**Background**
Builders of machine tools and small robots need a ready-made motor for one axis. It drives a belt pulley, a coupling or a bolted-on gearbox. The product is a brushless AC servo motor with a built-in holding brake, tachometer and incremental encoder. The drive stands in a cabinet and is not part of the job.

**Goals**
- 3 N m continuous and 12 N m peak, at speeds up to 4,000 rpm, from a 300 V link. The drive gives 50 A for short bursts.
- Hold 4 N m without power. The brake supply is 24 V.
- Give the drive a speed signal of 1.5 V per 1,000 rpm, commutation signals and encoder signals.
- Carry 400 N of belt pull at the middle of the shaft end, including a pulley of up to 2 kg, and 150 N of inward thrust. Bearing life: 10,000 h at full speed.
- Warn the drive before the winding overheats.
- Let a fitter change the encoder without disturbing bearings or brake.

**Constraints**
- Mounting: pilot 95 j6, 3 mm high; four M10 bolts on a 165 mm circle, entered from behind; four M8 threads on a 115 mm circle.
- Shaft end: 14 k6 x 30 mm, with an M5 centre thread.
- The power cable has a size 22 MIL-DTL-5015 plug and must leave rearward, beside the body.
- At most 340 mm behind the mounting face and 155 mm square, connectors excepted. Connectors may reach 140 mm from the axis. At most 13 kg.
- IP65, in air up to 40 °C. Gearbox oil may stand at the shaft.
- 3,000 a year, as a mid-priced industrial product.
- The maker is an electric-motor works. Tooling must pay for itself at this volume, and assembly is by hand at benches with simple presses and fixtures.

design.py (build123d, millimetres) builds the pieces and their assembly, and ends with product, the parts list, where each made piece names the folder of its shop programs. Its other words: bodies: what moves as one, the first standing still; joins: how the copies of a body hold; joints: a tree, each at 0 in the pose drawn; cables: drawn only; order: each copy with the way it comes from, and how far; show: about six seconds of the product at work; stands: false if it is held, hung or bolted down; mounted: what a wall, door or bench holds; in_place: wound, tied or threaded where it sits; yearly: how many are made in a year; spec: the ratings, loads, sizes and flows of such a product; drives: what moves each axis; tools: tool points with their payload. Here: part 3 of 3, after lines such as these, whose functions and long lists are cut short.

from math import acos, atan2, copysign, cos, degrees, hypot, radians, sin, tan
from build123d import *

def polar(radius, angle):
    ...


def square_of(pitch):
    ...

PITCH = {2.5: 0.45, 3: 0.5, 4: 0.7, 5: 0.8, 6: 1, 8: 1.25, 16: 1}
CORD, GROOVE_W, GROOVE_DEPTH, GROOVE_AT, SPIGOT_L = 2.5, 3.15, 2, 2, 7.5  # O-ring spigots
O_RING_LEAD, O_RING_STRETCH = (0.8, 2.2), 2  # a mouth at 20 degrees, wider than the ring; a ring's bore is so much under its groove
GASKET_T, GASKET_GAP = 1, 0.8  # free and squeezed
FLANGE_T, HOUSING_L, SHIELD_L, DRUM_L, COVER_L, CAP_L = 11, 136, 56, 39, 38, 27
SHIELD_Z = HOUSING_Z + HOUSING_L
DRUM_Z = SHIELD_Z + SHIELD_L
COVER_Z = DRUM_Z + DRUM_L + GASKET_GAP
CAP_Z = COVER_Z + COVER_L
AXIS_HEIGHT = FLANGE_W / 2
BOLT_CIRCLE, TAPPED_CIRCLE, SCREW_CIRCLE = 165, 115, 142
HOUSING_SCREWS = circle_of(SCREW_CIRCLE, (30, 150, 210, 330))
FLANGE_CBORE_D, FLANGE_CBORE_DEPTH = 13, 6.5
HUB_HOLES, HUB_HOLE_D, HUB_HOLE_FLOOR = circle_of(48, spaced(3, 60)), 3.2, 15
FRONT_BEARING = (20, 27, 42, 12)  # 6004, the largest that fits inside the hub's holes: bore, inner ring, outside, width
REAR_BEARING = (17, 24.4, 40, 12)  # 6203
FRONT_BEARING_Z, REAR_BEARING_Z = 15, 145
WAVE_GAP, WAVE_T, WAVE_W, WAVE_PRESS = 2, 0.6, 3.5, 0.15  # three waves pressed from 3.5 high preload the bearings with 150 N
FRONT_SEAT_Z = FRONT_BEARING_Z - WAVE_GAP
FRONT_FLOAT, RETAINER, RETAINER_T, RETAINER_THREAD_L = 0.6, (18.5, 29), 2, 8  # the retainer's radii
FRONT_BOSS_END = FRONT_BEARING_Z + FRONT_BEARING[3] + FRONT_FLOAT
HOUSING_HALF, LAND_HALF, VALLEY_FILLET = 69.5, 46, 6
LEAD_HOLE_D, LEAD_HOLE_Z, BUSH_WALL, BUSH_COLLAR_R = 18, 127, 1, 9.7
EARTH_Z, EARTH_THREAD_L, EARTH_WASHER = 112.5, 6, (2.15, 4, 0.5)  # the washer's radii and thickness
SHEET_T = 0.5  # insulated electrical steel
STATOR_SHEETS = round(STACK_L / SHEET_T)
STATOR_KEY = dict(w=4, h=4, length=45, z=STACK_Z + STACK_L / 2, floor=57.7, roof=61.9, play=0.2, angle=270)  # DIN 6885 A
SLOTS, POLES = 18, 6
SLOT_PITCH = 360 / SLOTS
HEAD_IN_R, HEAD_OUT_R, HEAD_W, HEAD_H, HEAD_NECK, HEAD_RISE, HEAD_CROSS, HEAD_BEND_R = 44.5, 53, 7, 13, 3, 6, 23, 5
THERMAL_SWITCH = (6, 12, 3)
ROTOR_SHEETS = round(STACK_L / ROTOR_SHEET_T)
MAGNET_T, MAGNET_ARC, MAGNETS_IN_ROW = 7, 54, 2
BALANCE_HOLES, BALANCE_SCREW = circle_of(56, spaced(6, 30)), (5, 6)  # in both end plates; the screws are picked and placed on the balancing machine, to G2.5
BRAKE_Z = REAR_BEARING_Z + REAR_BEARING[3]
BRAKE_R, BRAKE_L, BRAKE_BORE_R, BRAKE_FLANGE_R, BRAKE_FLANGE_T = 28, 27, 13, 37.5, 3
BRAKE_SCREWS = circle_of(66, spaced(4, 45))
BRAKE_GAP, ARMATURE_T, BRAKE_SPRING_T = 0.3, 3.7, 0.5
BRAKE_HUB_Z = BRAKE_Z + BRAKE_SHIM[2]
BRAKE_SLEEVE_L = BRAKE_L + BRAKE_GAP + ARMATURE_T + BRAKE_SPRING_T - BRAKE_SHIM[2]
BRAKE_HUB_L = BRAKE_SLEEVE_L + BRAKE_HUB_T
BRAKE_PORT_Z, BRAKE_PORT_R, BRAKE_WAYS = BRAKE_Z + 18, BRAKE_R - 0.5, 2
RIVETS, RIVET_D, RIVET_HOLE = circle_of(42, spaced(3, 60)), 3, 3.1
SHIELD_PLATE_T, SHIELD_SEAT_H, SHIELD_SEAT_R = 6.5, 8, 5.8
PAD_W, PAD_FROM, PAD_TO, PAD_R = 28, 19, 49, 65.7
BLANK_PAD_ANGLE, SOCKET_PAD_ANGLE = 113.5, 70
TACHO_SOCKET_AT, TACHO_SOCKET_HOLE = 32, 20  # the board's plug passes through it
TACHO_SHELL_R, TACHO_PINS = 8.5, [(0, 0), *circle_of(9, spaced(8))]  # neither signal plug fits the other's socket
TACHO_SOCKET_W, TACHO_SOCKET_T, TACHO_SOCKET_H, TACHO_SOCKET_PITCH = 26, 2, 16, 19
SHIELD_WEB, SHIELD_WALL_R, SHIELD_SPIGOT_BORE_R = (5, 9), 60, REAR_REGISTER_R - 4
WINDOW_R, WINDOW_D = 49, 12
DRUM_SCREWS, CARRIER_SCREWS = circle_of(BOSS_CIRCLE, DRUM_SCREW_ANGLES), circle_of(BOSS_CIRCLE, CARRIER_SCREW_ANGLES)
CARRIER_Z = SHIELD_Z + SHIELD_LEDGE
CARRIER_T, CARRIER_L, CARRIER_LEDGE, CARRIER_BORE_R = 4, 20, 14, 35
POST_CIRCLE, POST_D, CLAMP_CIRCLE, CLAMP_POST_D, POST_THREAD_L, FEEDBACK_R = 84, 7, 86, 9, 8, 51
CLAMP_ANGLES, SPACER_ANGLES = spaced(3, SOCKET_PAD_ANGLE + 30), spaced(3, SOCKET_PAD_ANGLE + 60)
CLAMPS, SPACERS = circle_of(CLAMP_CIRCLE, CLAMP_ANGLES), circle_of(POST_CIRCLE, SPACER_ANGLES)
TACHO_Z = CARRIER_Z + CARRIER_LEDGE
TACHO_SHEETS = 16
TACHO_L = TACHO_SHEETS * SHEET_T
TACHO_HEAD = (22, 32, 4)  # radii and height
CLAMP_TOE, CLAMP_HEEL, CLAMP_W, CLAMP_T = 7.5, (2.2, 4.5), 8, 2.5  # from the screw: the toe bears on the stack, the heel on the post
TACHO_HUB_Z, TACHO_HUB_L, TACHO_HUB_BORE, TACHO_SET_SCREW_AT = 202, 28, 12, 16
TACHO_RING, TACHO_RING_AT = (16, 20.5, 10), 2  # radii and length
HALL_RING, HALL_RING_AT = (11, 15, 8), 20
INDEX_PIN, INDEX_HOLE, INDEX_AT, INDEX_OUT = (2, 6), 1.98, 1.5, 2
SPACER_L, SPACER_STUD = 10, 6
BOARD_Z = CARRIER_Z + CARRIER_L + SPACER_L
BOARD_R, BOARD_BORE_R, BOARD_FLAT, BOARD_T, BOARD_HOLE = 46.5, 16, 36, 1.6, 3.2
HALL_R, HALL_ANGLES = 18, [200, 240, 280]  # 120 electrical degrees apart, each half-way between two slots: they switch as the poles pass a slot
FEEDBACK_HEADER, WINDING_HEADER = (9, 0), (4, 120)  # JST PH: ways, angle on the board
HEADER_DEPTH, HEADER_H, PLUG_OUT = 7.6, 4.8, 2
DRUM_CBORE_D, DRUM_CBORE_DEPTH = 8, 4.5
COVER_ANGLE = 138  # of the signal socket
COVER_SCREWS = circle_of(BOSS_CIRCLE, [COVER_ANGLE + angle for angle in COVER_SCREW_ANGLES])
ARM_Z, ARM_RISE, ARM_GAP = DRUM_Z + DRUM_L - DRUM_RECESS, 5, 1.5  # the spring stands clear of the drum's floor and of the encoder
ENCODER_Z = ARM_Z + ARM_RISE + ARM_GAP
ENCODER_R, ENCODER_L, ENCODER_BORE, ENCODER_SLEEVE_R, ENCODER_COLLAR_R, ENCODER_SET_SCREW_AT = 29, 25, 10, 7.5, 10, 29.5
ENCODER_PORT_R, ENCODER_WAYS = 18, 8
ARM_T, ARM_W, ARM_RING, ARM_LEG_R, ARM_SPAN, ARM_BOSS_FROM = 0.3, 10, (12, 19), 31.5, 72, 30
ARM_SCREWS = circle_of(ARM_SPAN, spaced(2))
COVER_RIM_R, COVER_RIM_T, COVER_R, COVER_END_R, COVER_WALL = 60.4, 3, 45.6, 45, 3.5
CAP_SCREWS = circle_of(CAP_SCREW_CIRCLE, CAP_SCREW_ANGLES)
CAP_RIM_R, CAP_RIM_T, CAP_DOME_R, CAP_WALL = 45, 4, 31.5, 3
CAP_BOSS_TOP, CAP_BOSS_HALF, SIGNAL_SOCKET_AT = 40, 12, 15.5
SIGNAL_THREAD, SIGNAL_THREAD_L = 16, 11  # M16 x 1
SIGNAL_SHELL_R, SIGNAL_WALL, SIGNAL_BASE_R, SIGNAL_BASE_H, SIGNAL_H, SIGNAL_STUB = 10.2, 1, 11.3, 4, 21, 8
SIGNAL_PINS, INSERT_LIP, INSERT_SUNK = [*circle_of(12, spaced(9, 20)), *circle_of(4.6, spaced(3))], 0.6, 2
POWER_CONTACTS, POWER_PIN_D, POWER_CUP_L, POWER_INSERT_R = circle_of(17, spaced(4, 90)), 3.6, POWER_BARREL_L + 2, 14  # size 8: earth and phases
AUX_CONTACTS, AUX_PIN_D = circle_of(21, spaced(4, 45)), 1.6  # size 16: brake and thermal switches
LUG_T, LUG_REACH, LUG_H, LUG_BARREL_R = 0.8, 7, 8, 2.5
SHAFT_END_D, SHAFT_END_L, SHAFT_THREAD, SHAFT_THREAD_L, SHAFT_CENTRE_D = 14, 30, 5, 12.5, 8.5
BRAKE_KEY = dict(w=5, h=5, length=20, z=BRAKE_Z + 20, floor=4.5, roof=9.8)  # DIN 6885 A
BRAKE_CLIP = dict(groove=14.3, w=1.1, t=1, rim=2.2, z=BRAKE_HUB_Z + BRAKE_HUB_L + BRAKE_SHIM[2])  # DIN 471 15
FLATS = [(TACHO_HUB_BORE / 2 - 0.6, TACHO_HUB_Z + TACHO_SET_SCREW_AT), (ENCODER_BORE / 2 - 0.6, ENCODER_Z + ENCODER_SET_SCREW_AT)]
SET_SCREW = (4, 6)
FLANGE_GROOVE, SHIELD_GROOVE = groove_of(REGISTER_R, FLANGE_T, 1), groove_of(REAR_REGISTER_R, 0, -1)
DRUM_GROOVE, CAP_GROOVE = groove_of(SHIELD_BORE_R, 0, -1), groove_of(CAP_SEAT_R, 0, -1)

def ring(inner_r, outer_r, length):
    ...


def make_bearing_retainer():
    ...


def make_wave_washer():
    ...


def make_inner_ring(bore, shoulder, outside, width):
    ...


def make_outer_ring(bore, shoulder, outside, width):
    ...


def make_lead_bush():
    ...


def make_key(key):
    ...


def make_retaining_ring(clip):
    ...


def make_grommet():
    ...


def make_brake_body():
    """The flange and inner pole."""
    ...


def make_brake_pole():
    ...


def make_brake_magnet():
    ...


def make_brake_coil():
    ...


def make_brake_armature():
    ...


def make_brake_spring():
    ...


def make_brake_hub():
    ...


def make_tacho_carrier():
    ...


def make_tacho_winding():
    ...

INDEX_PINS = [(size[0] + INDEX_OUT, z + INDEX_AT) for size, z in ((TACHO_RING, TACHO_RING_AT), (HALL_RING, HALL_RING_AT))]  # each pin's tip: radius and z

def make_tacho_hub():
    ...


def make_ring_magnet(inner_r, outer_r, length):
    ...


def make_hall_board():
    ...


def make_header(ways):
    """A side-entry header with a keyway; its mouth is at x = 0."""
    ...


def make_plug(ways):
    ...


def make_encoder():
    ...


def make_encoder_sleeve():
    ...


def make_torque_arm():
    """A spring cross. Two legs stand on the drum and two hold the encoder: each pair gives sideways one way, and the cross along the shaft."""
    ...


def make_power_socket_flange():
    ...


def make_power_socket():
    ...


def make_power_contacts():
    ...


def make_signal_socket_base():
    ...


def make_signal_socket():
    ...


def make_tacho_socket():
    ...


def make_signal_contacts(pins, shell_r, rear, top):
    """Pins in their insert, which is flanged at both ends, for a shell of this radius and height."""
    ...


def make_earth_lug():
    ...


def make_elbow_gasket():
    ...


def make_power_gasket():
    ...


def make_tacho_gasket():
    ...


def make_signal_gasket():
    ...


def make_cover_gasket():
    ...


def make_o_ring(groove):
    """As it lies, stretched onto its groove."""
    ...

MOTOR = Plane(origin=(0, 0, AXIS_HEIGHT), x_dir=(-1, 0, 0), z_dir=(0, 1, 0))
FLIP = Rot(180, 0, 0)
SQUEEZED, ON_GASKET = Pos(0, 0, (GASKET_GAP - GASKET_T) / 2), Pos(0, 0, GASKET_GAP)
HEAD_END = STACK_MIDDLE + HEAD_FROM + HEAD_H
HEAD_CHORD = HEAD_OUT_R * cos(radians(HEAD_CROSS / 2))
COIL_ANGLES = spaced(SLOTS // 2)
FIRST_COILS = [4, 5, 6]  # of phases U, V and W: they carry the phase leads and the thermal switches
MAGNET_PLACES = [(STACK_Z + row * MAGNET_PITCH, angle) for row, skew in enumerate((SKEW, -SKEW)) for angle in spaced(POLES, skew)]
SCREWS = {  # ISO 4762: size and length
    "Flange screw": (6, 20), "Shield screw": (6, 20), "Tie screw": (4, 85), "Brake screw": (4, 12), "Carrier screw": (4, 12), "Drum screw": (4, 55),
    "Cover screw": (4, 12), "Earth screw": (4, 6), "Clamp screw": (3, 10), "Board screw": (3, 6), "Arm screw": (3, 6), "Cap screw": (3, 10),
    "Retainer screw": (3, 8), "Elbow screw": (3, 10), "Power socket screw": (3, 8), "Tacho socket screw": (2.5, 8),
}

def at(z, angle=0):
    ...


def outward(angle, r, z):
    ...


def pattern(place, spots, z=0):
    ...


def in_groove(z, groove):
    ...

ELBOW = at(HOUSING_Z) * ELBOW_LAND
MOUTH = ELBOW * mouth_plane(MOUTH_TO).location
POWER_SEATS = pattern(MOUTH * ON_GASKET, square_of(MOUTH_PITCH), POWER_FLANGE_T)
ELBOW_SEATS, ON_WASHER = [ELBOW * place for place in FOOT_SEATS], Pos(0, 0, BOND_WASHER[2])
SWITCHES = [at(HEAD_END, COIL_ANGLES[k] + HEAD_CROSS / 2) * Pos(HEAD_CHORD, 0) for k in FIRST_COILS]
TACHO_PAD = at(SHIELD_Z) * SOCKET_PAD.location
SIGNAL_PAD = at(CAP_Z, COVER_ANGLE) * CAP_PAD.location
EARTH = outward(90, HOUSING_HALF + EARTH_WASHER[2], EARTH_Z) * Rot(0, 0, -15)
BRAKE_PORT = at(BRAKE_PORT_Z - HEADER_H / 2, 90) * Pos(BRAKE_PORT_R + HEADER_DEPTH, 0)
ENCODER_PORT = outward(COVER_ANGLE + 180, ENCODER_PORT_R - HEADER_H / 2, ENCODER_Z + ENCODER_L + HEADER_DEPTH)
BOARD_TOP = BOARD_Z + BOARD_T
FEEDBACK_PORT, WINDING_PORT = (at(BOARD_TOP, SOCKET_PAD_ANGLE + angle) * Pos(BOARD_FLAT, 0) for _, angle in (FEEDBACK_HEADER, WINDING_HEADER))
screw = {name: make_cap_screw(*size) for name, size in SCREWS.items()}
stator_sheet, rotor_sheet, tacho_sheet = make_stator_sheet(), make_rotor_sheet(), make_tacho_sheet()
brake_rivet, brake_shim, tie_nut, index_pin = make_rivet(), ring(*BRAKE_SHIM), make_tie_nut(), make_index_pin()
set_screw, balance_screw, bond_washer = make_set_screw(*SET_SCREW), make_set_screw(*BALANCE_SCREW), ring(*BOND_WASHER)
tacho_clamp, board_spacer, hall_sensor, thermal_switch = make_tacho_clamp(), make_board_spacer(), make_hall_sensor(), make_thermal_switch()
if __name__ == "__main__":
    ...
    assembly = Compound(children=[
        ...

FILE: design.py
        at(FRONT_SEAT_Z + WAVE_GAP / 2) * make_wave_washer(),  # Wave washer-1
        at(FRONT_BOSS_END) * make_bearing_retainer(),  # Bearing retainer-1
        at(FRONT_BEARING_Z) * make_inner_ring(*FRONT_BEARING),  # Front bearing inner-1
        at(FRONT_BEARING_Z) * make_outer_ring(*FRONT_BEARING),  # Front bearing outer-1
        at(REAR_BEARING_Z) * make_inner_ring(*REAR_BEARING),  # Rear bearing inner-1
        at(REAR_BEARING_Z) * make_outer_ring(*REAR_BEARING),  # Rear bearing outer-1
        at(BRAKE_Z) * make_brake_body(),  # Brake body-1
        at(BRAKE_Z) * make_brake_magnet(),  # Brake magnet-1
        at(BRAKE_Z) * make_brake_pole(),  # Brake pole-1
        at(BRAKE_Z) * make_brake_coil(),  # Brake coil-1
        BRAKE_PORT * make_header(BRAKE_WAYS),  # Brake header-1
        BRAKE_PORT * make_plug(BRAKE_WAYS),  # Brake plug-1
        at(BRAKE_Z + BRAKE_L + BRAKE_GAP) * make_brake_armature(),  # Brake armature-1
        at(BRAKE_HUB_Z + BRAKE_SLEEVE_L - BRAKE_SPRING_T) * make_brake_spring(),  # Brake diaphragm-1
        at(BRAKE_HUB_Z) * make_brake_hub(),  # Brake hub-1
        *[place * brake_rivet for place in pattern(at(BRAKE_HUB_Z + BRAKE_HUB_L), RIVETS)],  # Brake rivet
        outward(0, BRAKE_KEY["floor"], BRAKE_KEY["z"]) * make_key(BRAKE_KEY),  # Brake key-1
        *[at(z) * brake_shim for z in (BRAKE_Z, BRAKE_HUB_Z + BRAKE_HUB_L)],  # Brake shim
        at(BRAKE_CLIP["z"]) * make_retaining_ring(BRAKE_CLIP),  # Brake circlip-1
        at(CARRIER_Z) * make_tacho_carrier(),  # Tacho carrier-1
        at(SHIELD_Z + SHIELD_WEB[0]) * Pos(0, WINDOW_R) * make_grommet(),  # Grommet-1
        *[at(TACHO_Z + k * SHEET_T) * tacho_sheet for k in range(TACHO_SHEETS)],  # Tacho lamination
        at(TACHO_Z) * make_tacho_winding(),  # Tacho winding-1
        *[at(TACHO_Z + TACHO_L, angle) * Pos(CLAMP_CIRCLE / 2, 0) * tacho_clamp for angle in CLAMP_ANGLES],  # Tacho clamp
        at(TACHO_HUB_Z) * make_tacho_hub(),  # Tacho hub-1
        at(TACHO_HUB_Z + TACHO_RING_AT) * make_ring_magnet(*TACHO_RING),  # Tacho magnet-1
        at(TACHO_HUB_Z + HALL_RING_AT) * make_ring_magnet(*HALL_RING),  # Commutation magnet-1
        *[outward(0, r - INDEX_PIN[1], TACHO_HUB_Z + z) * index_pin for r, z in INDEX_PINS],  # Index pin
        *[outward(0, r + SET_SCREW[1], z) * set_screw for r, z in FLATS],  # Set screw
        *[place * board_spacer for place in pattern(at(CARRIER_Z + CARRIER_L), SPACERS)],  # Board spacer
        at(BOARD_Z, SOCKET_PAD_ANGLE) * make_hall_board(),  # Hall board-1
        *[at(BOARD_TOP, SOCKET_PAD_ANGLE + angle) * Pos(HALL_R, 0) * hall_sensor for angle in HALL_ANGLES],  # Hall sensor
        FEEDBACK_PORT * make_header(FEEDBACK_HEADER[0]),  # Feedback header-1
        FEEDBACK_PORT * make_plug(FEEDBACK_HEADER[0]),  # Feedback plug-1
        WINDING_PORT * make_header(WINDING_HEADER[0]),  # Winding header-1
        WINDING_PORT * make_plug(WINDING_HEADER[0]),  # Winding plug-1
        at(ENCODER_Z) * make_encoder(),  # Encoder-1
        at(ENCODER_Z) * make_encoder_sleeve(),  # Encoder sleeve-1

        at(ARM_Z) * make_torque_arm(),  # Torque arm-1
        ENCODER_PORT * make_header(ENCODER_WAYS),  # Encoder header-1
        ENCODER_PORT * make_plug(ENCODER_WAYS),  # Encoder plug-1
        MOUTH * ON_GASKET * make_power_socket_flange(),  # Power socket flange-1
        MOUTH * ON_GASKET * make_power_socket(),  # Power socket-1
        MOUTH * ON_GASKET * make_power_contacts(),  # Power contacts-1
        SIGNAL_PAD * ON_GASKET * make_signal_socket_base(),  # Signal socket base-1
        SIGNAL_PAD * ON_GASKET * make_signal_socket(),  # Signal socket-1
        SIGNAL_PAD * ON_GASKET * make_signal_contacts(SIGNAL_PINS, SIGNAL_SHELL_R, INSERT_SUNK - SIGNAL_STUB, SIGNAL_H),  # Signal contacts-1
        TACHO_PAD * ON_GASKET * make_tacho_socket(),  # Tacho socket-1
        TACHO_PAD * ON_GASKET * make_signal_contacts(TACHO_PINS, TACHO_SHELL_R, -TACHO_SOCKET_T, TACHO_SOCKET_H),  # Tacho contacts-1
        outward(90, HOUSING_HALF, LEAD_HOLE_Z) * make_lead_bush(),  # Lead bush-1
        outward(90, HOUSING_HALF, EARTH_Z) * ring(*EARTH_WASHER),  # Earth washer-1
        EARTH * make_earth_lug(),  # Earth lug-1
        *[place * bond_washer for place in (*ELBOW_SEATS, *POWER_SEATS)],  # Bonding washer
        in_groove(0, FLANGE_GROOVE) * make_o_ring(FLANGE_GROOVE),  # Housing O-ring-1
        in_groove(SHIELD_Z, SHIELD_GROOVE) * make_o_ring(SHIELD_GROOVE),  # Shield O-ring-1
        in_groove(DRUM_Z, DRUM_GROOVE) * make_o_ring(DRUM_GROOVE),  # Drum O-ring-1
        in_groove(CAP_Z, CAP_GROOVE) * make_o_ring(CAP_GROOVE),  # Cap O-ring-1
        ELBOW * SQUEEZED * make_elbow_gasket(),  # Elbow gasket-1
        MOUTH * SQUEEZED * make_power_gasket(),  # Power gasket-1
        TACHO_PAD * SQUEEZED * make_tacho_gasket(),  # Tacho gasket-1
        SIGNAL_PAD * SQUEEZED * make_signal_gasket(),  # Signal gasket-1
        at(DRUM_Z + DRUM_L, COVER_ANGLE) * SQUEEZED * make_cover_gasket(),  # Cover gasket-1
        *[place * FLIP * screw["Flange screw"] for place in pattern(at(FLANGE_CBORE_DEPTH), HOUSING_SCREWS)],  # Flange screw
        *[place * screw["Retainer screw"] for place in pattern(at(FRONT_BOSS_END + RETAINER_T), HUB_HOLES)],  # Retainer screw
        *[place * screw["Shield screw"] for place in pattern(at(SHIELD_Z + SHIELD_SEAT_H), HOUSING_SCREWS)],  # Shield screw
        *[place * screw["Brake screw"] for place in pattern(at(BRAKE_Z + BRAKE_FLANGE_T), BRAKE_SCREWS)],  # Brake screw
        *[place * screw["Carrier screw"] for place in pattern(at(CARRIER_Z + CARRIER_T), CARRIER_SCREWS)],  # Carrier screw
        *[place * screw["Clamp screw"] for place in pattern(at(TACHO_Z + TACHO_L + CLAMP_T), CLAMPS)],  # Clamp screw
        *[place * screw["Board screw"] for place in pattern(at(BOARD_TOP), SPACERS)],  # Board screw
        *[place * screw["Drum screw"] for place in pattern(at(DRUM_Z + DRUM_L - DRUM_CBORE_DEPTH), DRUM_SCREWS)],  # Drum screw
        *[place * screw["Arm screw"] for place in pattern(at(ARM_Z + ARM_T), ARM_SCREWS)],  # Arm screw
        *[place * screw["Cover screw"] for place in pattern(at(COVER_Z + COVER_RIM_T), COVER_SCREWS)],  # Cover screw
        *[place * screw["Cap screw"] for place in pattern(at(CAP_Z + CAP_RIM_T, COVER_ANGLE), CAP_SCREWS)],  # Cap screw
        *[place * ON_WASHER * screw["Elbow screw"] for place in ELBOW_SEATS],  # Elbow screw
        *[place * ON_WASHER * screw["Power socket screw"] for place in POWER_SEATS],  # Power socket screw
        *[place * screw["Tacho socket screw"] for place in pattern(TACHO_PAD * ON_GASKET, square_of(TACHO_SOCKET_PITCH), TACHO_SOCKET_T)],  # Tacho socket screw
        EARTH * Pos(0, 0, LUG_T) * screw["Earth screw"],  # Earth screw-1
    ])


# ---------------------------------------------------------------- leads
def spot(x, y, z):
    return MOTOR.from_local_coords((x, y, z))


def round_spot(r, angle, z):
    return spot(*polar(r, angle), z)


def point_on(place, x=0, y=0, z=0):
    return (place * Pos(x, y, z)).position


def side(angle):
    return round_spot(1, angle, 0) - MOTOR.origin


def bent(d, corners):
    """Points and directions along straight runs, bent at a good three diameters round each corner."""
    runs = [(b - a).normalized() for a, b in zip(corners, corners[1:])]
    through = [(corners[0], runs[0])]
    for corner, before, after in zip(corners[1:], runs, runs[1:]):
        reach = LEAD_BEND * d * tan(radians(before.get_angle(after) / 2))
        through += [(corner - before * reach, before), (corner + after * reach, after)]
    return [*through, (corners[-1], runs[-1])]


def cable(name, d, colour, through):
    return {"name": name, "d": d, "finish": f"{colour} plastic", "through": [["frame", list(point), list(way)] for point, way in through]}


def lead(name, d, colour, corners):
    return cable(name, d, colour, bent(d, corners))


def cup(contact):
    return point_on(MOUTH * ON_GASKET, *contact, -POWER_CUP_L)


def up_the_elbow(x, z, contact):
    """From the bush up the elbow at z, and back into a contact of the power socket."""
    end = cup(contact)
    return [spot(x, FAN_OUT, z), Vector(end.X, z, end.Z), end]


def long_way(d, r, angle, x, z, contact):
    """From this angle the long way round the coil heads, and up through the bush. The short way, it reaches well outside the elbow's mouth."""
    step = (360 + RISE_FROM - angle) / LAY_POINTS
    laid = [(round_spot(r, angle + k * step, z), side(angle + k * step + 90)) for k in range(LAY_POINTS)]
    turn = (r - x * cos(radians(RISE_FROM))) / sin(radians(RISE_FROM))
    return [*laid, *bent(d, [round_spot(r, RISE_FROM, z), spot(x, turn, z), *up_the_elbow(x, z, contact)])]


def phase_lead(name, colour, coil, lane, contact):
    angle, z = COIL_ANGLES[coil] + HEAD_CROSS / 2, LEAD_HOLE_Z + lane * (POWER_LEAD_D + 0.2)
    start = (round_spot(HEAD_CHORD + HEAD_W / 2, angle, z), side(angle + 60))
    return cable(name, POWER_LEAD_D, colour, [start, *long_way(POWER_LEAD_D, LAY_R, angle + 16, 0, z, POWER_CONTACTS[contact])])


def earth_lead():
    """With one turn to spare in the front of the elbow."""
    (half, low, high), lug, end = EARTH_LOOP, point_on(EARTH, 0, LUG_REACH, LUG_H), cup(POWER_CONTACTS[0])
    turn = [(half, high), (-half, high), (-half, low), (half, low), (half, low + 14), (0, end.Z - AXIS_HEIGHT)]
    return [lug, *(spot(x, y, lug.Y + 1.3 * k) for k, (x, y) in enumerate(turn)), end]


def brake_lead(way, x, contact):
    """From the plug along a service loop beside the brake, through the grommet and over the coil heads."""
    out, back, r = BRAKE_PORT_Z, BRAKE_PORT_Z - 11 - way, BRAKE_LOOP_R + way
    loop = [spot(way, BRAKE_PORT_R + HEADER_DEPTH + PLUG_OUT, out), spot(way, r + 2, out), round_spot(r + 1, 120, out), round_spot(r, BRAKE_LOOP_TO, out),
            round_spot(r, BRAKE_LOOP_TO, back), round_spot(r + 1, 120, back), spot(1.2 * way, WINDOW_R + 1.5 * way, back)]
    return [*loop, spot(1.2 * way, WINDOW_R + 1.5 * way, SHIELD_Z + 2), spot(x, OVER_HEADS_R, HEAD_END + 4), spot(x, OVER_HEADS_R, THIN_LANE_Z), *up_the_elbow(x, THIN_LANE_Z, AUX_CONTACTS[contact])]


def switch_end(number, way, beyond=0, out=0):
    return point_on(SWITCHES[number], out, way * (THERMAL_SWITCH[1] / 2 + beyond), THERMAL_SWITCH[2] / 2)


def switch_lead(name, corners, r, angle, x, contact):
    return cable(name, SWITCH_LEAD_D, "white", [*bent(SWITCH_LEAD_D, corners), *long_way(SWITCH_LEAD_D, r, angle, x, THIN_LANE_Z, AUX_CONTACTS[contact])])


def encoder_lead():
    """With a turn to spare in the cap, which lifts 100 mm clear for plugging."""
    plug, (half, turn_at) = ENCODER_Z + ENCODER_L + HEADER_DEPTH + PLUG_OUT, ENCODER_LOOP
    r, z = ENCODER_PORT_R, plug + half / 2
    corners = [(-r, 0, plug), (-r, 0, z), (-r, -half, z), (r, -half, z), (r, half, z), (turn_at, half, SIGNAL_SOCKET_Z), (turn_at, 0, SIGNAL_SOCKET_Z),
               (CAP_BOSS_TOP + GASKET_GAP + INSERT_SUNK - SIGNAL_STUB, 0, SIGNAL_SOCKET_Z)]
    return [point_on(at(0, COVER_ANGLE), *corner) for corner in corners]


def over_heads(*spots):
    """Out of one coil's rear head, over the others through (radius, angle) spots, and into the next."""
    return [round_spot(*spots[0], HEAD_END), *(round_spot(r, angle, HEAD_END + LINK_RISE) for r, angle in spots), round_spot(*spots[-1], HEAD_END)]


def series_link(angle):
    leaves, enters = angle + COIL_END[1], angle + 720 / POLES + COIL_START[1]
    return over_heads((COIL_END[0], leaves), (LINK_R, (leaves + enters) / 2), (COIL_START[0], enters))


def star_link(first, second):
    r, angle = COIL_END
    return over_heads((r, first + angle + 2), (r, second + angle - 2))


def tacho_lead(y):
    start, turn = (TACHO_HEAD[1] ** 2 - y**2) ** 0.5, PORT_R + 5
    return [point_on(at(z, WINDING_ANGLE), x, y) for x, z in ((start, WINDING_LEAD_Z), (turn, WINDING_LEAD_Z), (turn, PORT_Z), (PORT_R, PORT_Z))]


LEAD_BEND, POWER_LEAD_D, SWITCH_LEAD_D = 3.1, 3.2, 1.2
LAY_R, LAY_POINTS, RISE_FROM, OVER_HEADS_R = 59.2, 9, 80, 57.5  # leads lie laced between the coil heads and the housing, and leave for the bush at this angle
THIN_LANE_Z, FAN_OUT = LEAD_HOLE_Z + 6, HOUSING_HALF + 6
EARTH_LOOP, ENCODER_LOOP, BRAKE_LOOP_R, BRAKE_LOOP_TO = (11, 82, 102.5), (22, -10), 42.5, 150
COIL_START, COIL_END, LINK_R, LINK_RISE = (52.3, 5), (44, 55), 50, 7  # a coil's ends: radius and angle from its first slot
PORT_Z, PORT_R = BOARD_TOP + HEADER_H / 2, BOARD_FLAT + PLUG_OUT
WINDING_ANGLE, WINDING_LEAD_Z = SOCKET_PAD_ANGLE + WINDING_HEADER[1], TACHO_Z + TACHO_L + 1.5
TACHO_SOCKET_Z, SIGNAL_SOCKET_Z = SHIELD_Z + TACHO_SOCKET_AT, CAP_Z + SIGNAL_SOCKET_AT


# ---------------------------------------------------------------- product
def copies(name, count, first=1):
    return [f"{name}-{k}" for k in range(first, first + count)]


def made(name, material, finish):
    return {name: {"folder": name.lower().replace(" ", "_"), "material": material, "finish": finish}}


def bought(name, material, finish, grams, **more):
    return {"bought": name, "material": material, "finish": finish, "grams": grams, **more}


def thread(size, start, end, male=False):
    return {"male": male, "d": size, "pitch": PITCH[size], "from": start, "to": end}


def put(names, way, travel):
    return {"put": [names] if isinstance(names, str) else names, "from": list(way), "travel": travel}


def stacked(names, kind):
    return [[a, b, kind] for a, b in zip(names, names[1:])]


FRONT, REAR, ABOVE = [0, -1, 0], [0, 1, 0], [0, 0, 1]
BLACK = "#2e2c33 paint"
BRAKE = "permanent-magnet holding brake 5 N m, 24 V 12 W, 56 x 27, with a 2-way plug"
ENCODER = "incremental hollow-shaft encoder 58 mm, bore 10, 5 V 0.6 W, with torque arm and an 8-way plug"
POWER_SOCKET = "flanged power socket size 22, 500 V 46 A, four crimp pins of size 8 and four of size 16, the earth pin bonded to the shell, IP67"
SIGNAL_SOCKET = "screw-in signal socket, 12 pins, M16 x 1, IP67"
TACHO_SOCKET = "flanged signal socket, 17 mm shell, 9 pins, IP67"
STATOR_STACK, ROTOR_STACK, TACHO_STACK = copies("Stator lamination", STATOR_SHEETS), copies("Rotor lamination", ROTOR_SHEETS), copies("Tacho lamination", TACHO_SHEETS)
COILS, MAGNETS = copies("Stator coil", len(COIL_ANGLES)), copies("Rotor magnet", POLES * MAGNETS_IN_ROW)
COIL_IN_SLOT = [COILS[(k - 3 * (k % 2)) // 2] for k in range(SLOTS)]
LINERS, WEDGES, BARRIERS = copies("Slot liner", SLOTS), copies("Slot wedge", SLOTS), copies("Phase barrier", 2 * len(COILS))

product = {
    "name": "AC servo motor MAC092B with holding brake, tachometer and encoder",
    "yearly": 3000,
    "pieces": {
        **made("Housing", "aluminium 6063-T6", BLACK),
        **made("Front flange", "aluminium A380", "aluminium"),  # the face is bare; rim and back are painted black
        **made("Rear shield", "aluminium A380", BLACK),
        **made("Tacho drum", "aluminium A380", BLACK),
        **made("Encoder cover", "aluminium A380", BLACK),
        **made("End cap", "aluminium A380", BLACK),
        **made("Power elbow", "aluminium A380", BLACK),
        **made("Tacho carrier", "aluminium A380", "aluminium"),
        **made("Rating plate", "aluminium 5052-H32", "#5a5862 paint"),
        **made("Top plate", "brass C260", "brass"),
        **made("Bearing retainer", "steel DC01", "zinc steel"),
        **made("Shaft", "steel C45", "steel"),
        # Both stators carry an alternating field: their sheets are electrical steel, insulated by a phosphate film and their bonding varnish
        **made("Stator lamination", "electrical steel M400-50A", "steel"),
        **made("Rotor lamination", "steel DC01", "steel"),
        **made("Tacho lamination", "electrical steel M400-50A", "steel"),
        # Polyester makes the winding's insulation class B, 130 C, and the thermal switches open at 120 C, give or take 5
        **made("Slot liner", "PET", "white plastic"),
        **made("Slot wedge", "PET", "white plastic"),
        **made("Phase barrier", "PET", "white plastic"),
        **made("Rotor end plate", "aluminium 6061-T6", "aluminium"),
        **made("Wrap ring", "aluminium 6061-T6", "aluminium"),
        **made("Brake hub", "aluminium 6061-T6", "aluminium"),
        **made("Tacho hub", "free-cutting steel 11SMnPb30", "blackened steel"),
        **made("Hall board", "FR4", "green plastic"),
        **made("Elbow gasket", "rubber NBR", "black rubber"),
        **made("Signal gasket", "rubber NBR", "black rubber"),
        **made("Cover gasket", "rubber NBR", "black rubber"),
        # Wire and tape are bought on the reel and wound here; each winding is one solid, and the tachometer's epoxy slot coat is left out
        "Stator coil": bought("enamelled copper wire 2 x 1.0 mm, class F, 30 turns of the motor winding", "copper", "copper", 125),
        "Tacho winding": bought("enamelled copper wire 0.4 mm, nine coils of 63 turns, three phases in star", "copper", "copper", 51),
        "Thermal switch": bought("thermal cut-out switch 120 C +-5, normally closed, 250 V 1 A, with reinforced insulation for windings", "PBT-GF30", "white plastic", 1),
        "Rotor magnet": bought("ferrite arc magnet Y30H-2, 0.40 T, 310 kA/m, R37 x R30 x 35.8, 54 degrees", "ferrite", "dark grey plastic", 39),
        "Rotor wrap": bought("glass tape in epoxy, 0.4 mm", "glass fibre", "#c9b878 plastic", 14),
        "Tacho magnet": bought("ferrite ring magnet 41 x 32 x 10, six poles, with an index notch", "ferrite", "dark grey plastic", 25),
        "Commutation magnet": bought("ferrite ring magnet 30 x 22 x 8, six poles, with an index notch", "ferrite", "dark grey plastic", 13),
        "Index pin": {"bought": "ISO2338 {}x{}".format(*INDEX_PIN)},
        "Stator key": bought("parallel key DIN 6885 A 4 x 4 x 45", "steel C45", "steel", 5.5),
        "Rotor key": bought("parallel key DIN 6885 A 8 x 7 x 70", "steel C45", "steel", 30),
        "Brake key": bought("parallel key DIN 6885 A 5 x 5 x 20", "steel C45", "steel", 4),
        "Rotor circlip": bought("circlip DIN 471 25 x 1.2", "spring steel", "blackened steel", 2, flexible=True),
        "Brake circlip": bought("circlip DIN 471 15 x 1", "spring steel", "blackened steel", 0.8, flexible=True),
        "Shaft seal": bought("radial shaft seal DIN 3760 A 20 x 35 x 7 FKM", "rubber FKM", "#6b3230 rubber", 7),
        "Wave washer": bought("wave washer 41 x 34 x 0.6, three waves, free height 3.5, 150 N at a height of 2", "spring steel", "blackened steel", 2, flexible=True),
        # Both are sealed and greased, 2RS C3, and drawn as two rings
        "Front bearing inner": {"bought": "BEARING 6004"},
        "Front bearing outer": {"bought": "BEARING 6004"},
        "Rear bearing inner": {"bought": "BEARING 6203"},
        "Rear bearing outer": {"bought": "BEARING 6203"},
        "Brake body": bought(BRAKE, "steel", "zinc steel", 158),
        "Brake magnet": bought(BRAKE, "ferrite", "dark grey plastic", 26),
        "Brake pole": bought(BRAKE, "steel", "zinc steel", 114),
        "Brake coil": bought(BRAKE, "copper", "copper", 70),
        "Brake armature": bought(BRAKE, "steel", "steel", 53),
        "Brake diaphragm": bought(BRAKE, "spring steel", "blackened steel", 5),
        "Brake header": bought(BRAKE, "PA6", "white plastic", 0.2),
        "Brake plug": bought(BRAKE, "PA6", "white plastic", 0.1),
        "Brake shim": bought("shim ring DIN 988 15 x 21 x 0.5", "steel", "steel", 0.7),
        "Brake rivet": {"bought": "RIVET 3x5"},  # diameter and grip as set, with both heads; its shank is 10 long before
        "Tacho clamp": bought("heeled synchro clamp 12 x 8 for M3", "stainless steel 303", "steel", 1.9),
        "Board spacer": bought("hexagon spacer M3 x 10, male and female", "brass C360", "nickel", 2,
                               threads=[thread(3, [0, 0, 0], [0, 0, -SPACER_STUD], male=True), thread(3, [0, 0, SPACER_L], [0, 0, SPACER_L - SPACER_STUD - 1])]),
        "Hall sensor": bought("Hall sensor A1220, latching, TO-92S, 24 V", "epoxy", "black plastic", 0.1),
        "Feedback header": bought("JST PH connector, 9 ways, side entry", "PA6", "white plastic", 0.8),
        "Feedback plug": bought("JST PH connector, 9 ways, side entry", "PA6", "white plastic", 0.6),
        "Winding header": bought("JST PH connector, 4 ways, side entry", "PA6", "white plastic", 0.4),
        "Winding plug": bought("JST PH connector, 4 ways, side entry", "PA6", "white plastic", 0.3),
        "Encoder": bought(ENCODER, "aluminium", "grey paint", 130),
        "Encoder sleeve": bought(ENCODER, "stainless steel 303", "steel", 36,
                                 threads=[thread(4, [ENCODER_COLLAR_R, 0, ENCODER_SET_SCREW_AT], [ENCODER_BORE / 2, 0, ENCODER_SET_SCREW_AT])]),
        "Torque arm": bought(ENCODER, "stainless spring steel 301", "steel", 4),
        "Encoder header": bought(ENCODER, "PA6", "white plastic", 0.7),
        "Encoder plug": bought(ENCODER, "PA6", "white plastic", 0.5),
        "Power socket flange": bought(POWER_SOCKET, "aluminium", BLACK, 7),
        "Power socket": bought(POWER_SOCKET, "brass", "nickel", 44),
        "Power contacts": bought(POWER_SOCKET, "PBT-GF30 V0", "dark grey plastic", 23),
        "Signal socket base": bought(SIGNAL_SOCKET, "brass", BLACK, 15, threads=[thread(SIGNAL_THREAD, [0, 0, 0], [0, 0, -SIGNAL_STUB], male=True)]),
        "Signal socket": bought(SIGNAL_SOCKET, "brass", "chrome", 22),
        "Signal contacts": bought(SIGNAL_SOCKET, "PBT-GF30 V0", "gold", 6),
        "Tacho socket": bought(TACHO_SOCKET, "brass", BLACK, 17),
        "Tacho contacts": bought(TACHO_SOCKET, "PBT-GF30 V0", "gold", 3),
        "Power gasket": bought("flange gasket for a size 22 socket, NBR, 1 mm", "rubber NBR", "black rubber", 1.1),
        "Tacho gasket": bought("flange gasket 26 x 26 for a signal socket, NBR, 1 mm", "rubber NBR", "black rubber", 0.4),
        "Grommet": bought("cable grommet 9 x 12 x 15 for a 4 mm wall, NBR", "rubber NBR", "black rubber", 0.6, flexible=True),
        "Lead bush": bought("insulating bush 16 x 18 x 8.5 with collar", "PA6-GF30", "black plastic", 0.7),
        # Serrated washers are drawn flat, without their teeth
        "Earth washer": bought("serrated lock washer DIN 6798 A 4.3", "spring steel", "zinc steel", 0.1),
        "Bonding washer": bought("serrated lock washer DIN 6798 A 3.2", "spring steel", "blackened steel", 0.05),
        "Earth lug": bought("ring terminal M4, 4 mm2, bent up", "copper", "tin", 1.7),
        **{f"{name} O-ring": {"bought": f"ORING {2 * groove[0] - O_RING_STRETCH:g}x{CORD}"}
           for name, groove in (("Housing", FLANGE_GROOVE), ("Shield", SHIELD_GROOVE), ("Drum", DRUM_GROOVE), ("Cap", CAP_GROOVE))},
        # Nuts, set screws and all screws but those on serrated washers are set with threadlocker, which has no join here
        "Tie nut": {"bought": "ISO4032 M4"},
        "Set screw": {"bought": "ISO4026 M{}x{}".format(*SET_SCREW)},
        "Balance screw": {"bought": "ISO4026 M{}x{}".format(*BALANCE_SCREW)},
        **{name: {"bought": f"ISO4762 M{size}x{length}", "finish": "blackened steel"} for name, (size, length) in SCREWS.items()},
    },
    "bodies": {
        "frame": ["Housing-1"],
        "rotor": ["Shaft-1", "Rotor key-1", *ROTOR_STACK, *copies("Rotor end plate", 2), *copies("Tie screw", 3), *copies("Tie nut", 3), *MAGNETS, "Rotor wrap-1",
                  *copies("Wrap ring", 2), *copies("Balance screw", 2), "Rotor circlip-1", "Front bearing inner-1", "Rear bearing inner-1", "Brake armature-1", "Brake diaphragm-1", "Brake hub-1",
                  *copies("Brake rivet", 3), "Brake key-1", *copies("Brake shim", 2), "Brake circlip-1", "Tacho hub-1", "Tacho magnet-1", "Commutation magnet-1",
                  *copies("Index pin", 2), *copies("Set screw", 2), "Encoder sleeve-1"],
    },
    "joins": [
        # The sheets are varnished, lined up on a mandrel and baked under pressure to the stack's length; the warm housing is shrunk over the stack
        *stacked(STATOR_STACK, "glue"),
        *[[sheet, "Housing-1", "press"] for sheet in STATOR_STACK],
        # The key only clocks the stator; its epoxy fills the play in the sheets' keyway too
        ["Stator key-1", "Housing-1", "glue"],
        # Impregnating varnish bonds each liner to every sheet
        *[[name, STATOR_STACK[0], "glue"] for name in LINERS],
        *[[name, coil, "glue"] for names in (LINERS, WEDGES) for name, coil in zip(names, COIL_IN_SLOT)],
        *[[name, coil, "glue"] for name, coil in zip(BARRIERS, 2 * COILS)],
        *[[name, COILS[k], "glue"] for name, k in zip(copies("Thermal switch", 3), FIRST_COILS)],
        *stacked([*TACHO_STACK, "Tacho winding-1"], "glue"),
        # Retaining compound in the core's bore
        *[[name, "Shaft-1", "glue"] for name in (*ROTOR_STACK, *copies("Rotor end plate", 2))],
        # Epoxy bonds each magnet to all the sheets under it, and the wrap to magnets and rings
        *[[name, ROTOR_STACK[(2 * (k // POLES) + 1) * ROTOR_SHEETS // (2 * MAGNETS_IN_ROW)], "glue"] for k, name in enumerate(MAGNETS)],
        *[[name, "Rotor wrap-1", "glue"] for name in MAGNETS],
        ["Tacho magnet-1", "Tacho hub-1", "glue"],
        ["Commutation magnet-1", "Tacho hub-1", "glue"],
        *[[name, "Tacho hub-1", "press"] for name in copies("Index pin", 2)],
        *[[f"Wrap ring-{k}", f"Rotor end plate-{k}", "press"] for k in (1, 2)],
        *[[name, "Shaft-1", "press"] for name in ("Front bearing inner-1", "Rear bearing inner-1")],
        ["Shaft seal-1", "Front flange-1", "press"],  # its rubber case is 0.2 larger when free
        *[[name, "Hall board-1", "solder"] for name in (*copies("Hall sensor", 3), "Feedback header-1", "Winding header-1")],
        ["Lead bush-1", "Housing-1", "glue"],
        ["Rating plate-1", "Housing-1", "glue"],
        ["Top plate-1", "Housing-1", "glue"],
    ],
    "joints": [{"name": "shaft", "type": "hinge", "on": "frame", "moves": "rotor", "at": [0, FRONT_BEARING_Z, AXIS_HEIGHT], "axis": REAR}],
    # 90 turns a phase in 0.31 T give 0.28 N m/A: 3 N m at 10.7 A, 12 N m at 43 A for a moment, 117 V at 4,000 rpm
    "drives": [{"joint": "shaft", "by": [COILS[0], MAGNETS[0]], "rated": 3, "peak": 12, "speed": 24000, "brake": True}],
    "tools": [{"on": "Shaft-1", "at": [0, -SHAFT_END_L / 2, AXIS_HEIGHT], "payload_kg": 2}],
    # Rails, all from the drive in its cabinet, which also holds the fuses, the current limit and the stop circuit:
    #   phases U, V, W   300 V link, 10.7 A, 43 A peak   46 A pins of the power socket, three 4 mm2 leads, three coils in series each, star point
    #   earth            46 A pin, bonded to the socket's shell; 4 mm2 lead, lug, serrated washer and screw in the housing. The elbow stands on the
    #                    housing's bare land; serrated washers bond its screws and the socket's. The other castings by their bare spigots and screws
    #   brake            24 V, 0.5 A from the drive's brake output; power socket, two 0.5 mm2 leads, brake plug
    #   thermal switches 24 V, 10 mA to the drive's input; power socket, two leads, one switch on each phase, all three in series
    #   Hall sensors     15 V, 30 mA; tacho socket, nine-core cable, feedback header; the three outputs return with it
    #   tachometer       189 turns a phase give 1.65 V per 1,000 rpm; four leads, winding header, dividers to 1.5 V, the same nine-core cable
    #   encoder          5 V, 120 mA; signal socket, eight-core cable with tracks A, B and index as pairs, encoder plug
    "cables": [
        *[phase_lead(f"phase {name}", colour, coil, lane, contact)
          for name, colour, coil, lane, contact in zip("UVW", ("black", "brown", "grey"), FIRST_COILS, (-1, 0, 1), (1, 3, 2))],
        *[lead(f"phase {'UVW'[k % 3]} link {k // 3 + 1}", 2, "orange", series_link(COIL_ANGLES[FIRST_COILS[0]] + k * 2 * SLOT_PITCH)) for k in range(6)],
        lead("star point U to V", 2, "orange", star_link(*COIL_ANGLES[1:3])),
        lead("star point V to W", 2, "orange", star_link(*COIL_ANGLES[2:4])),
        lead("earth", POWER_LEAD_D, "green", earth_lead()),
        lead("brake plus", 1.4, "red", brake_lead(-1, -2.4, 2)),
        lead("brake minus", 1.4, "blue", brake_lead(1, -0.8, 1)),
        switch_lead("thermal switch out", [switch_end(0, -1), switch_end(0, -1, 4), switch_end(0, -1, 4, 7.6), switch_end(0, -1, -4, 7.6)], LAY_R + 0.6, 200, 2.4, 3),
        *[lead(f"thermal switch link {k + 1}", SWITCH_LEAD_D, "white", [switch_end(k, 1), switch_end(k, 1, 12), switch_end(k + 1, -1)]) for k in range(2)],
        switch_lead("thermal switch back", [switch_end(2, 1), switch_end(2, 1, 2), switch_end(2, 1, 10, 3)], LAY_R - 1, 290, 0.8, 0),
        *[lead(f"tachometer {name}", 1, colour, tacho_lead(y)) for name, colour, y in (("R", "red", -3), ("S", "yellow", -1), ("T", "blue", 1), ("star", "black", 3))],
        lead("feedback", 3.8, "grey", [round_spot(r, SOCKET_PAD_ANGLE, z) for r, z in
                                       ((PORT_R, PORT_Z), (FEEDBACK_R, PORT_Z), (FEEDBACK_R, TACHO_SOCKET_Z), (PAD_R + GASKET_GAP - TACHO_SOCKET_T, TACHO_SOCKET_Z))]),
        lead("encoder", 3.5, "black", encoder_lead()),
    ],
    # Every lead has its crimped pins or its plug before it is laid. The plugs are listed with their headers, and pushed on as each unit goes in
    "order": [
        {"group": "stator", "steps": [
            {"put": STATOR_STACK[:1]},
            *[put(sheet, REAR, 5) for sheet in STATOR_STACK[1:]],
            put(LINERS, REAR, 80),
            {"put": COILS, "in_place": "wound"},
            put(WEDGES, REAR, 100),
            put(BARRIERS[:len(COILS)], FRONT, 15),
            put(BARRIERS[len(COILS):], REAR, 15),
            put(copies("Thermal switch", 3), REAR, 10),
            put("Stator key-1", side(STATOR_KEY["angle"]), 10),
        ]},
        # The core is stacked on the shaft itself, and its key lines up the sheets' ribs
        {"group": "rotor", "steps": [
            {"put": ["Shaft-1"]},
            put("Rotor end plate-1", REAR, 250),
            put("Rotor key-1", side(0), 10),
            *[put(sheet, REAR, 250) for sheet in ROTOR_STACK],
            put("Rotor end plate-2", REAR, 170),
            put(copies("Tie screw", 3), FRONT, 100),
            put(copies("Tie nut", 3), REAR, 15),
            put("Rotor circlip-1", REAR, 165),
            *[put(name, side(angle), 20) for name, (_, angle) in zip(MAGNETS, MAGNET_PLACES)],
            {"put": ["Rotor wrap-1"], "in_place": "wound"},
            put("Wrap ring-1", FRONT, 75),
            put("Wrap ring-2", REAR, 170),
            # Spun on its bearing seats with the brake's and the tachometer's hubs, and balanced at both end plates; these two make up for the keyways
            put(copies("Balance screw", 2), REAR, 15),
        ]},
        {"group": "armature", "steps": [
            {"put": ["Brake hub-1"]},
            put(["Brake armature-1", "Brake diaphragm-1"], FRONT, 40),
            put(copies("Brake rivet", 3), REAR, 12),  # set through the holes in the armature
        ]},
        {"group": "tacho rotor", "steps": [
            {"put": ["Tacho hub-1"]},
            put(copies("Index pin", 2), side(0), 10),
            put("Tacho magnet-1", REAR, 30),
            put("Commutation magnet-1", REAR, 12),
        ]},
        {"group": "tacho stator", "steps": [
            {"put": TACHO_STACK[:1]},
            *[put(sheet, REAR, 5) for sheet in TACHO_STACK[1:]],
            {"put": ["Tacho winding-1"], "in_place": "wound"},
        ]},
        {"group": "board", "steps": [
            {"put": ["Hall board-1"]},
            put(copies("Hall sensor", 3), REAR, 10),
            put(["Feedback header-1", "Feedback plug-1"], REAR, 10),
            put(["Winding header-1", "Winding plug-1"], REAR, 10),
        ]},

        {"group": "flange", "steps": [
            {"put": ["Front flange-1"]},
            put("Housing O-ring-1", REAR, 25),
            put("Wave washer-1", REAR, 25),
            put(["Front bearing inner-1", "Front bearing outer-1"], REAR, 20),
            put("Bearing retainer-1", REAR, 10),
            put(copies("Retainer screw", 3), REAR, 15),
        ]},
        {"group": "shield", "steps": [{"put": ["Rear shield-1"]}, put("Shield O-ring-1", FRONT, 12), put("Grommet-1", FRONT, 20)]},
        # The shaft stands in a hollow anvil on the shoulder of its front bearing seat, and a ring of the same fixture carries the shield
        {"group": "rotor with shield", "steps": [
            {"put": ["@rotor"]},
            put("@shield", REAR, 145),
            put(["Rear bearing inner-1", "Rear bearing outer-1"], REAR, 140),  # pressed by a sleeve on its inner ring
            put("Brake shim-1", REAR, 125),  # picked for a gap of 0.3 from the depth of the bearing's inner ring under the brake's poles
            {"put": ["Brake key-1"], "path": [[-10, 0, 0], [0, 120, 0]]},
            put(["Brake body-1", "Brake magnet-1", "Brake pole-1", "Brake coil-1", "Brake header-1", "Brake plug-1"], REAR, 125),
            put(copies("Brake screw", 4), REAR, 60),
            put("@armature", REAR, 125),
            put("Brake shim-2", REAR, 90),
            put("Brake circlip-1", REAR, 90),
        ]},
        {"group": "drum", "steps": [{"put": ["Tacho drum-1"]}, put("Drum O-ring-1", FRONT, 12)]},
        {"group": "cap", "steps": [
            {"put": ["End cap-1"]},
            put("Cap O-ring-1", FRONT, 12),
            put("Signal gasket-1", side(COVER_ANGLE), 10),
            put(["Signal socket base-1", "Signal socket-1", "Signal contacts-1"], side(COVER_ANGLE), 20),
        ]},
        {"put": ["Housing-1"]},
        put("@stator", REAR, 135),
        # The power socket is wired while the housing is open: the leads are drawn out of the elbow's mouth, their pins clicked in, and the spare laid back round the heads
        put("Lead bush-1", ABOVE, 15),
        put("Earth washer-1", ABOVE, 15),
        put("Earth lug-1", ABOVE, 15),
        put("Earth screw-1", ABOVE, 20),
        put("Elbow gasket-1", ABOVE, 15),
        put("Power elbow-1", ABOVE, 20),
        *[put(f"{name}-{k}", point_on(place, z=1) - place.position, 60) for k, place in enumerate(ELBOW_SEATS, 1) for name in ("Bonding washer", "Elbow screw")],
        put("Power gasket-1", REAR, 10),
        put(["Power socket flange-1", "Power socket-1", "Power contacts-1"], REAR, 15),
        put(copies("Bonding washer", 4, first=5), REAR, 30),
        put(copies("Power socket screw", 4), REAR, 30),
        put("@flange", FRONT, 30),
        put(copies("Flange screw", 4), FRONT, 35),
        # On a guide, the brake's leads fed through the grommet. The ram bears on the shaft's tail, and a sleeve through the seal's seat backs the front bearing's inner ring
        put("@rotor with shield", REAR, 185),
        put(copies("Shield screw", 4), REAR, 75),  # they draw the shield home against the wave washer
        put("Shaft seal-1", FRONT, 45),
        put("@tacho rotor", REAR, 80),
        put("Set screw-1", side(0), 70),
        put("Tacho gasket-1", side(SOCKET_PAD_ANGLE), 20),
        put(["Tacho socket-1", "Tacho contacts-1"], side(SOCKET_PAD_ANGLE), 20),
        put(copies("Tacho socket screw", 4), side(SOCKET_PAD_ANGLE), 25),
        put("Tacho carrier-1", REAR, 90),
        put(copies("Carrier screw", 3), REAR, 35),
        put("@tacho stator", REAR, 80),
        put(copies("Tacho clamp", 3), REAR, 20),
        put(copies("Clamp screw", 3), REAR, 20),
        put(copies("Board spacer", 3), REAR, 20),
        put("@board", REAR, 60),
        put(copies("Board screw", 3), REAR, 20),  # board and tachometer stator are turned into line with the winding's voltage, and locked
        put("@drum", REAR, 85),
        put(copies("Drum screw", 4), REAR, 65),
        put(["Encoder-1", "Encoder sleeve-1", "Torque arm-1", "Encoder header-1", "Encoder plug-1"], REAR, 45),
        put(copies("Arm screw", 2), REAR, 45),
        put("Set screw-2", side(0), 60),
        put("Cover gasket-1", REAR, 40),
        put("Encoder cover-1", REAR, 45),
        put(copies("Cover screw", 4), REAR, 50),
        put("@cap", REAR, 15),
        put(copies("Cap screw", 4), REAR, 40),
        put("Rating plate-1", side(180), 10),
        put("Top plate-1", ABOVE, 10),
    ],
    "show": [{"move": {"shaft": 90}, "seconds": 0.8}, {"move": {"shaft": 180}, "seconds": 0.8}, {"move": {"shaft": 1080}, "seconds": 2.4, "steady": True}, {"move": {"shaft": 0}, "seconds": 2}],
    "stands": False,
    "mounted": ["Front flange-1"],
    "spec": {
        "grams": 11000, "volts": 300, "watts": 1260, "ip": 65,
        "mates": [["Front flange-1", f"PCD {BOLT_CIRCLE}"], ["Front flange-1", f"PCD {TAPPED_CIRCLE}"], ["Shaft-1", f"M{SHAFT_THREAD}"]],
        "loads": [{"on": "Shaft-1", "newtons": 400, "way": [0, 0, -1], "at": [0, -SHAFT_END_L / 2, AXIS_HEIGHT]},
                  {"on": "Shaft-1", "newtons": 150, "way": REAR, "at": [0, -SHAFT_END_L, AXIS_HEIGHT]}, {"joint": "shaft", "newton_metres": 12}],
    },
}
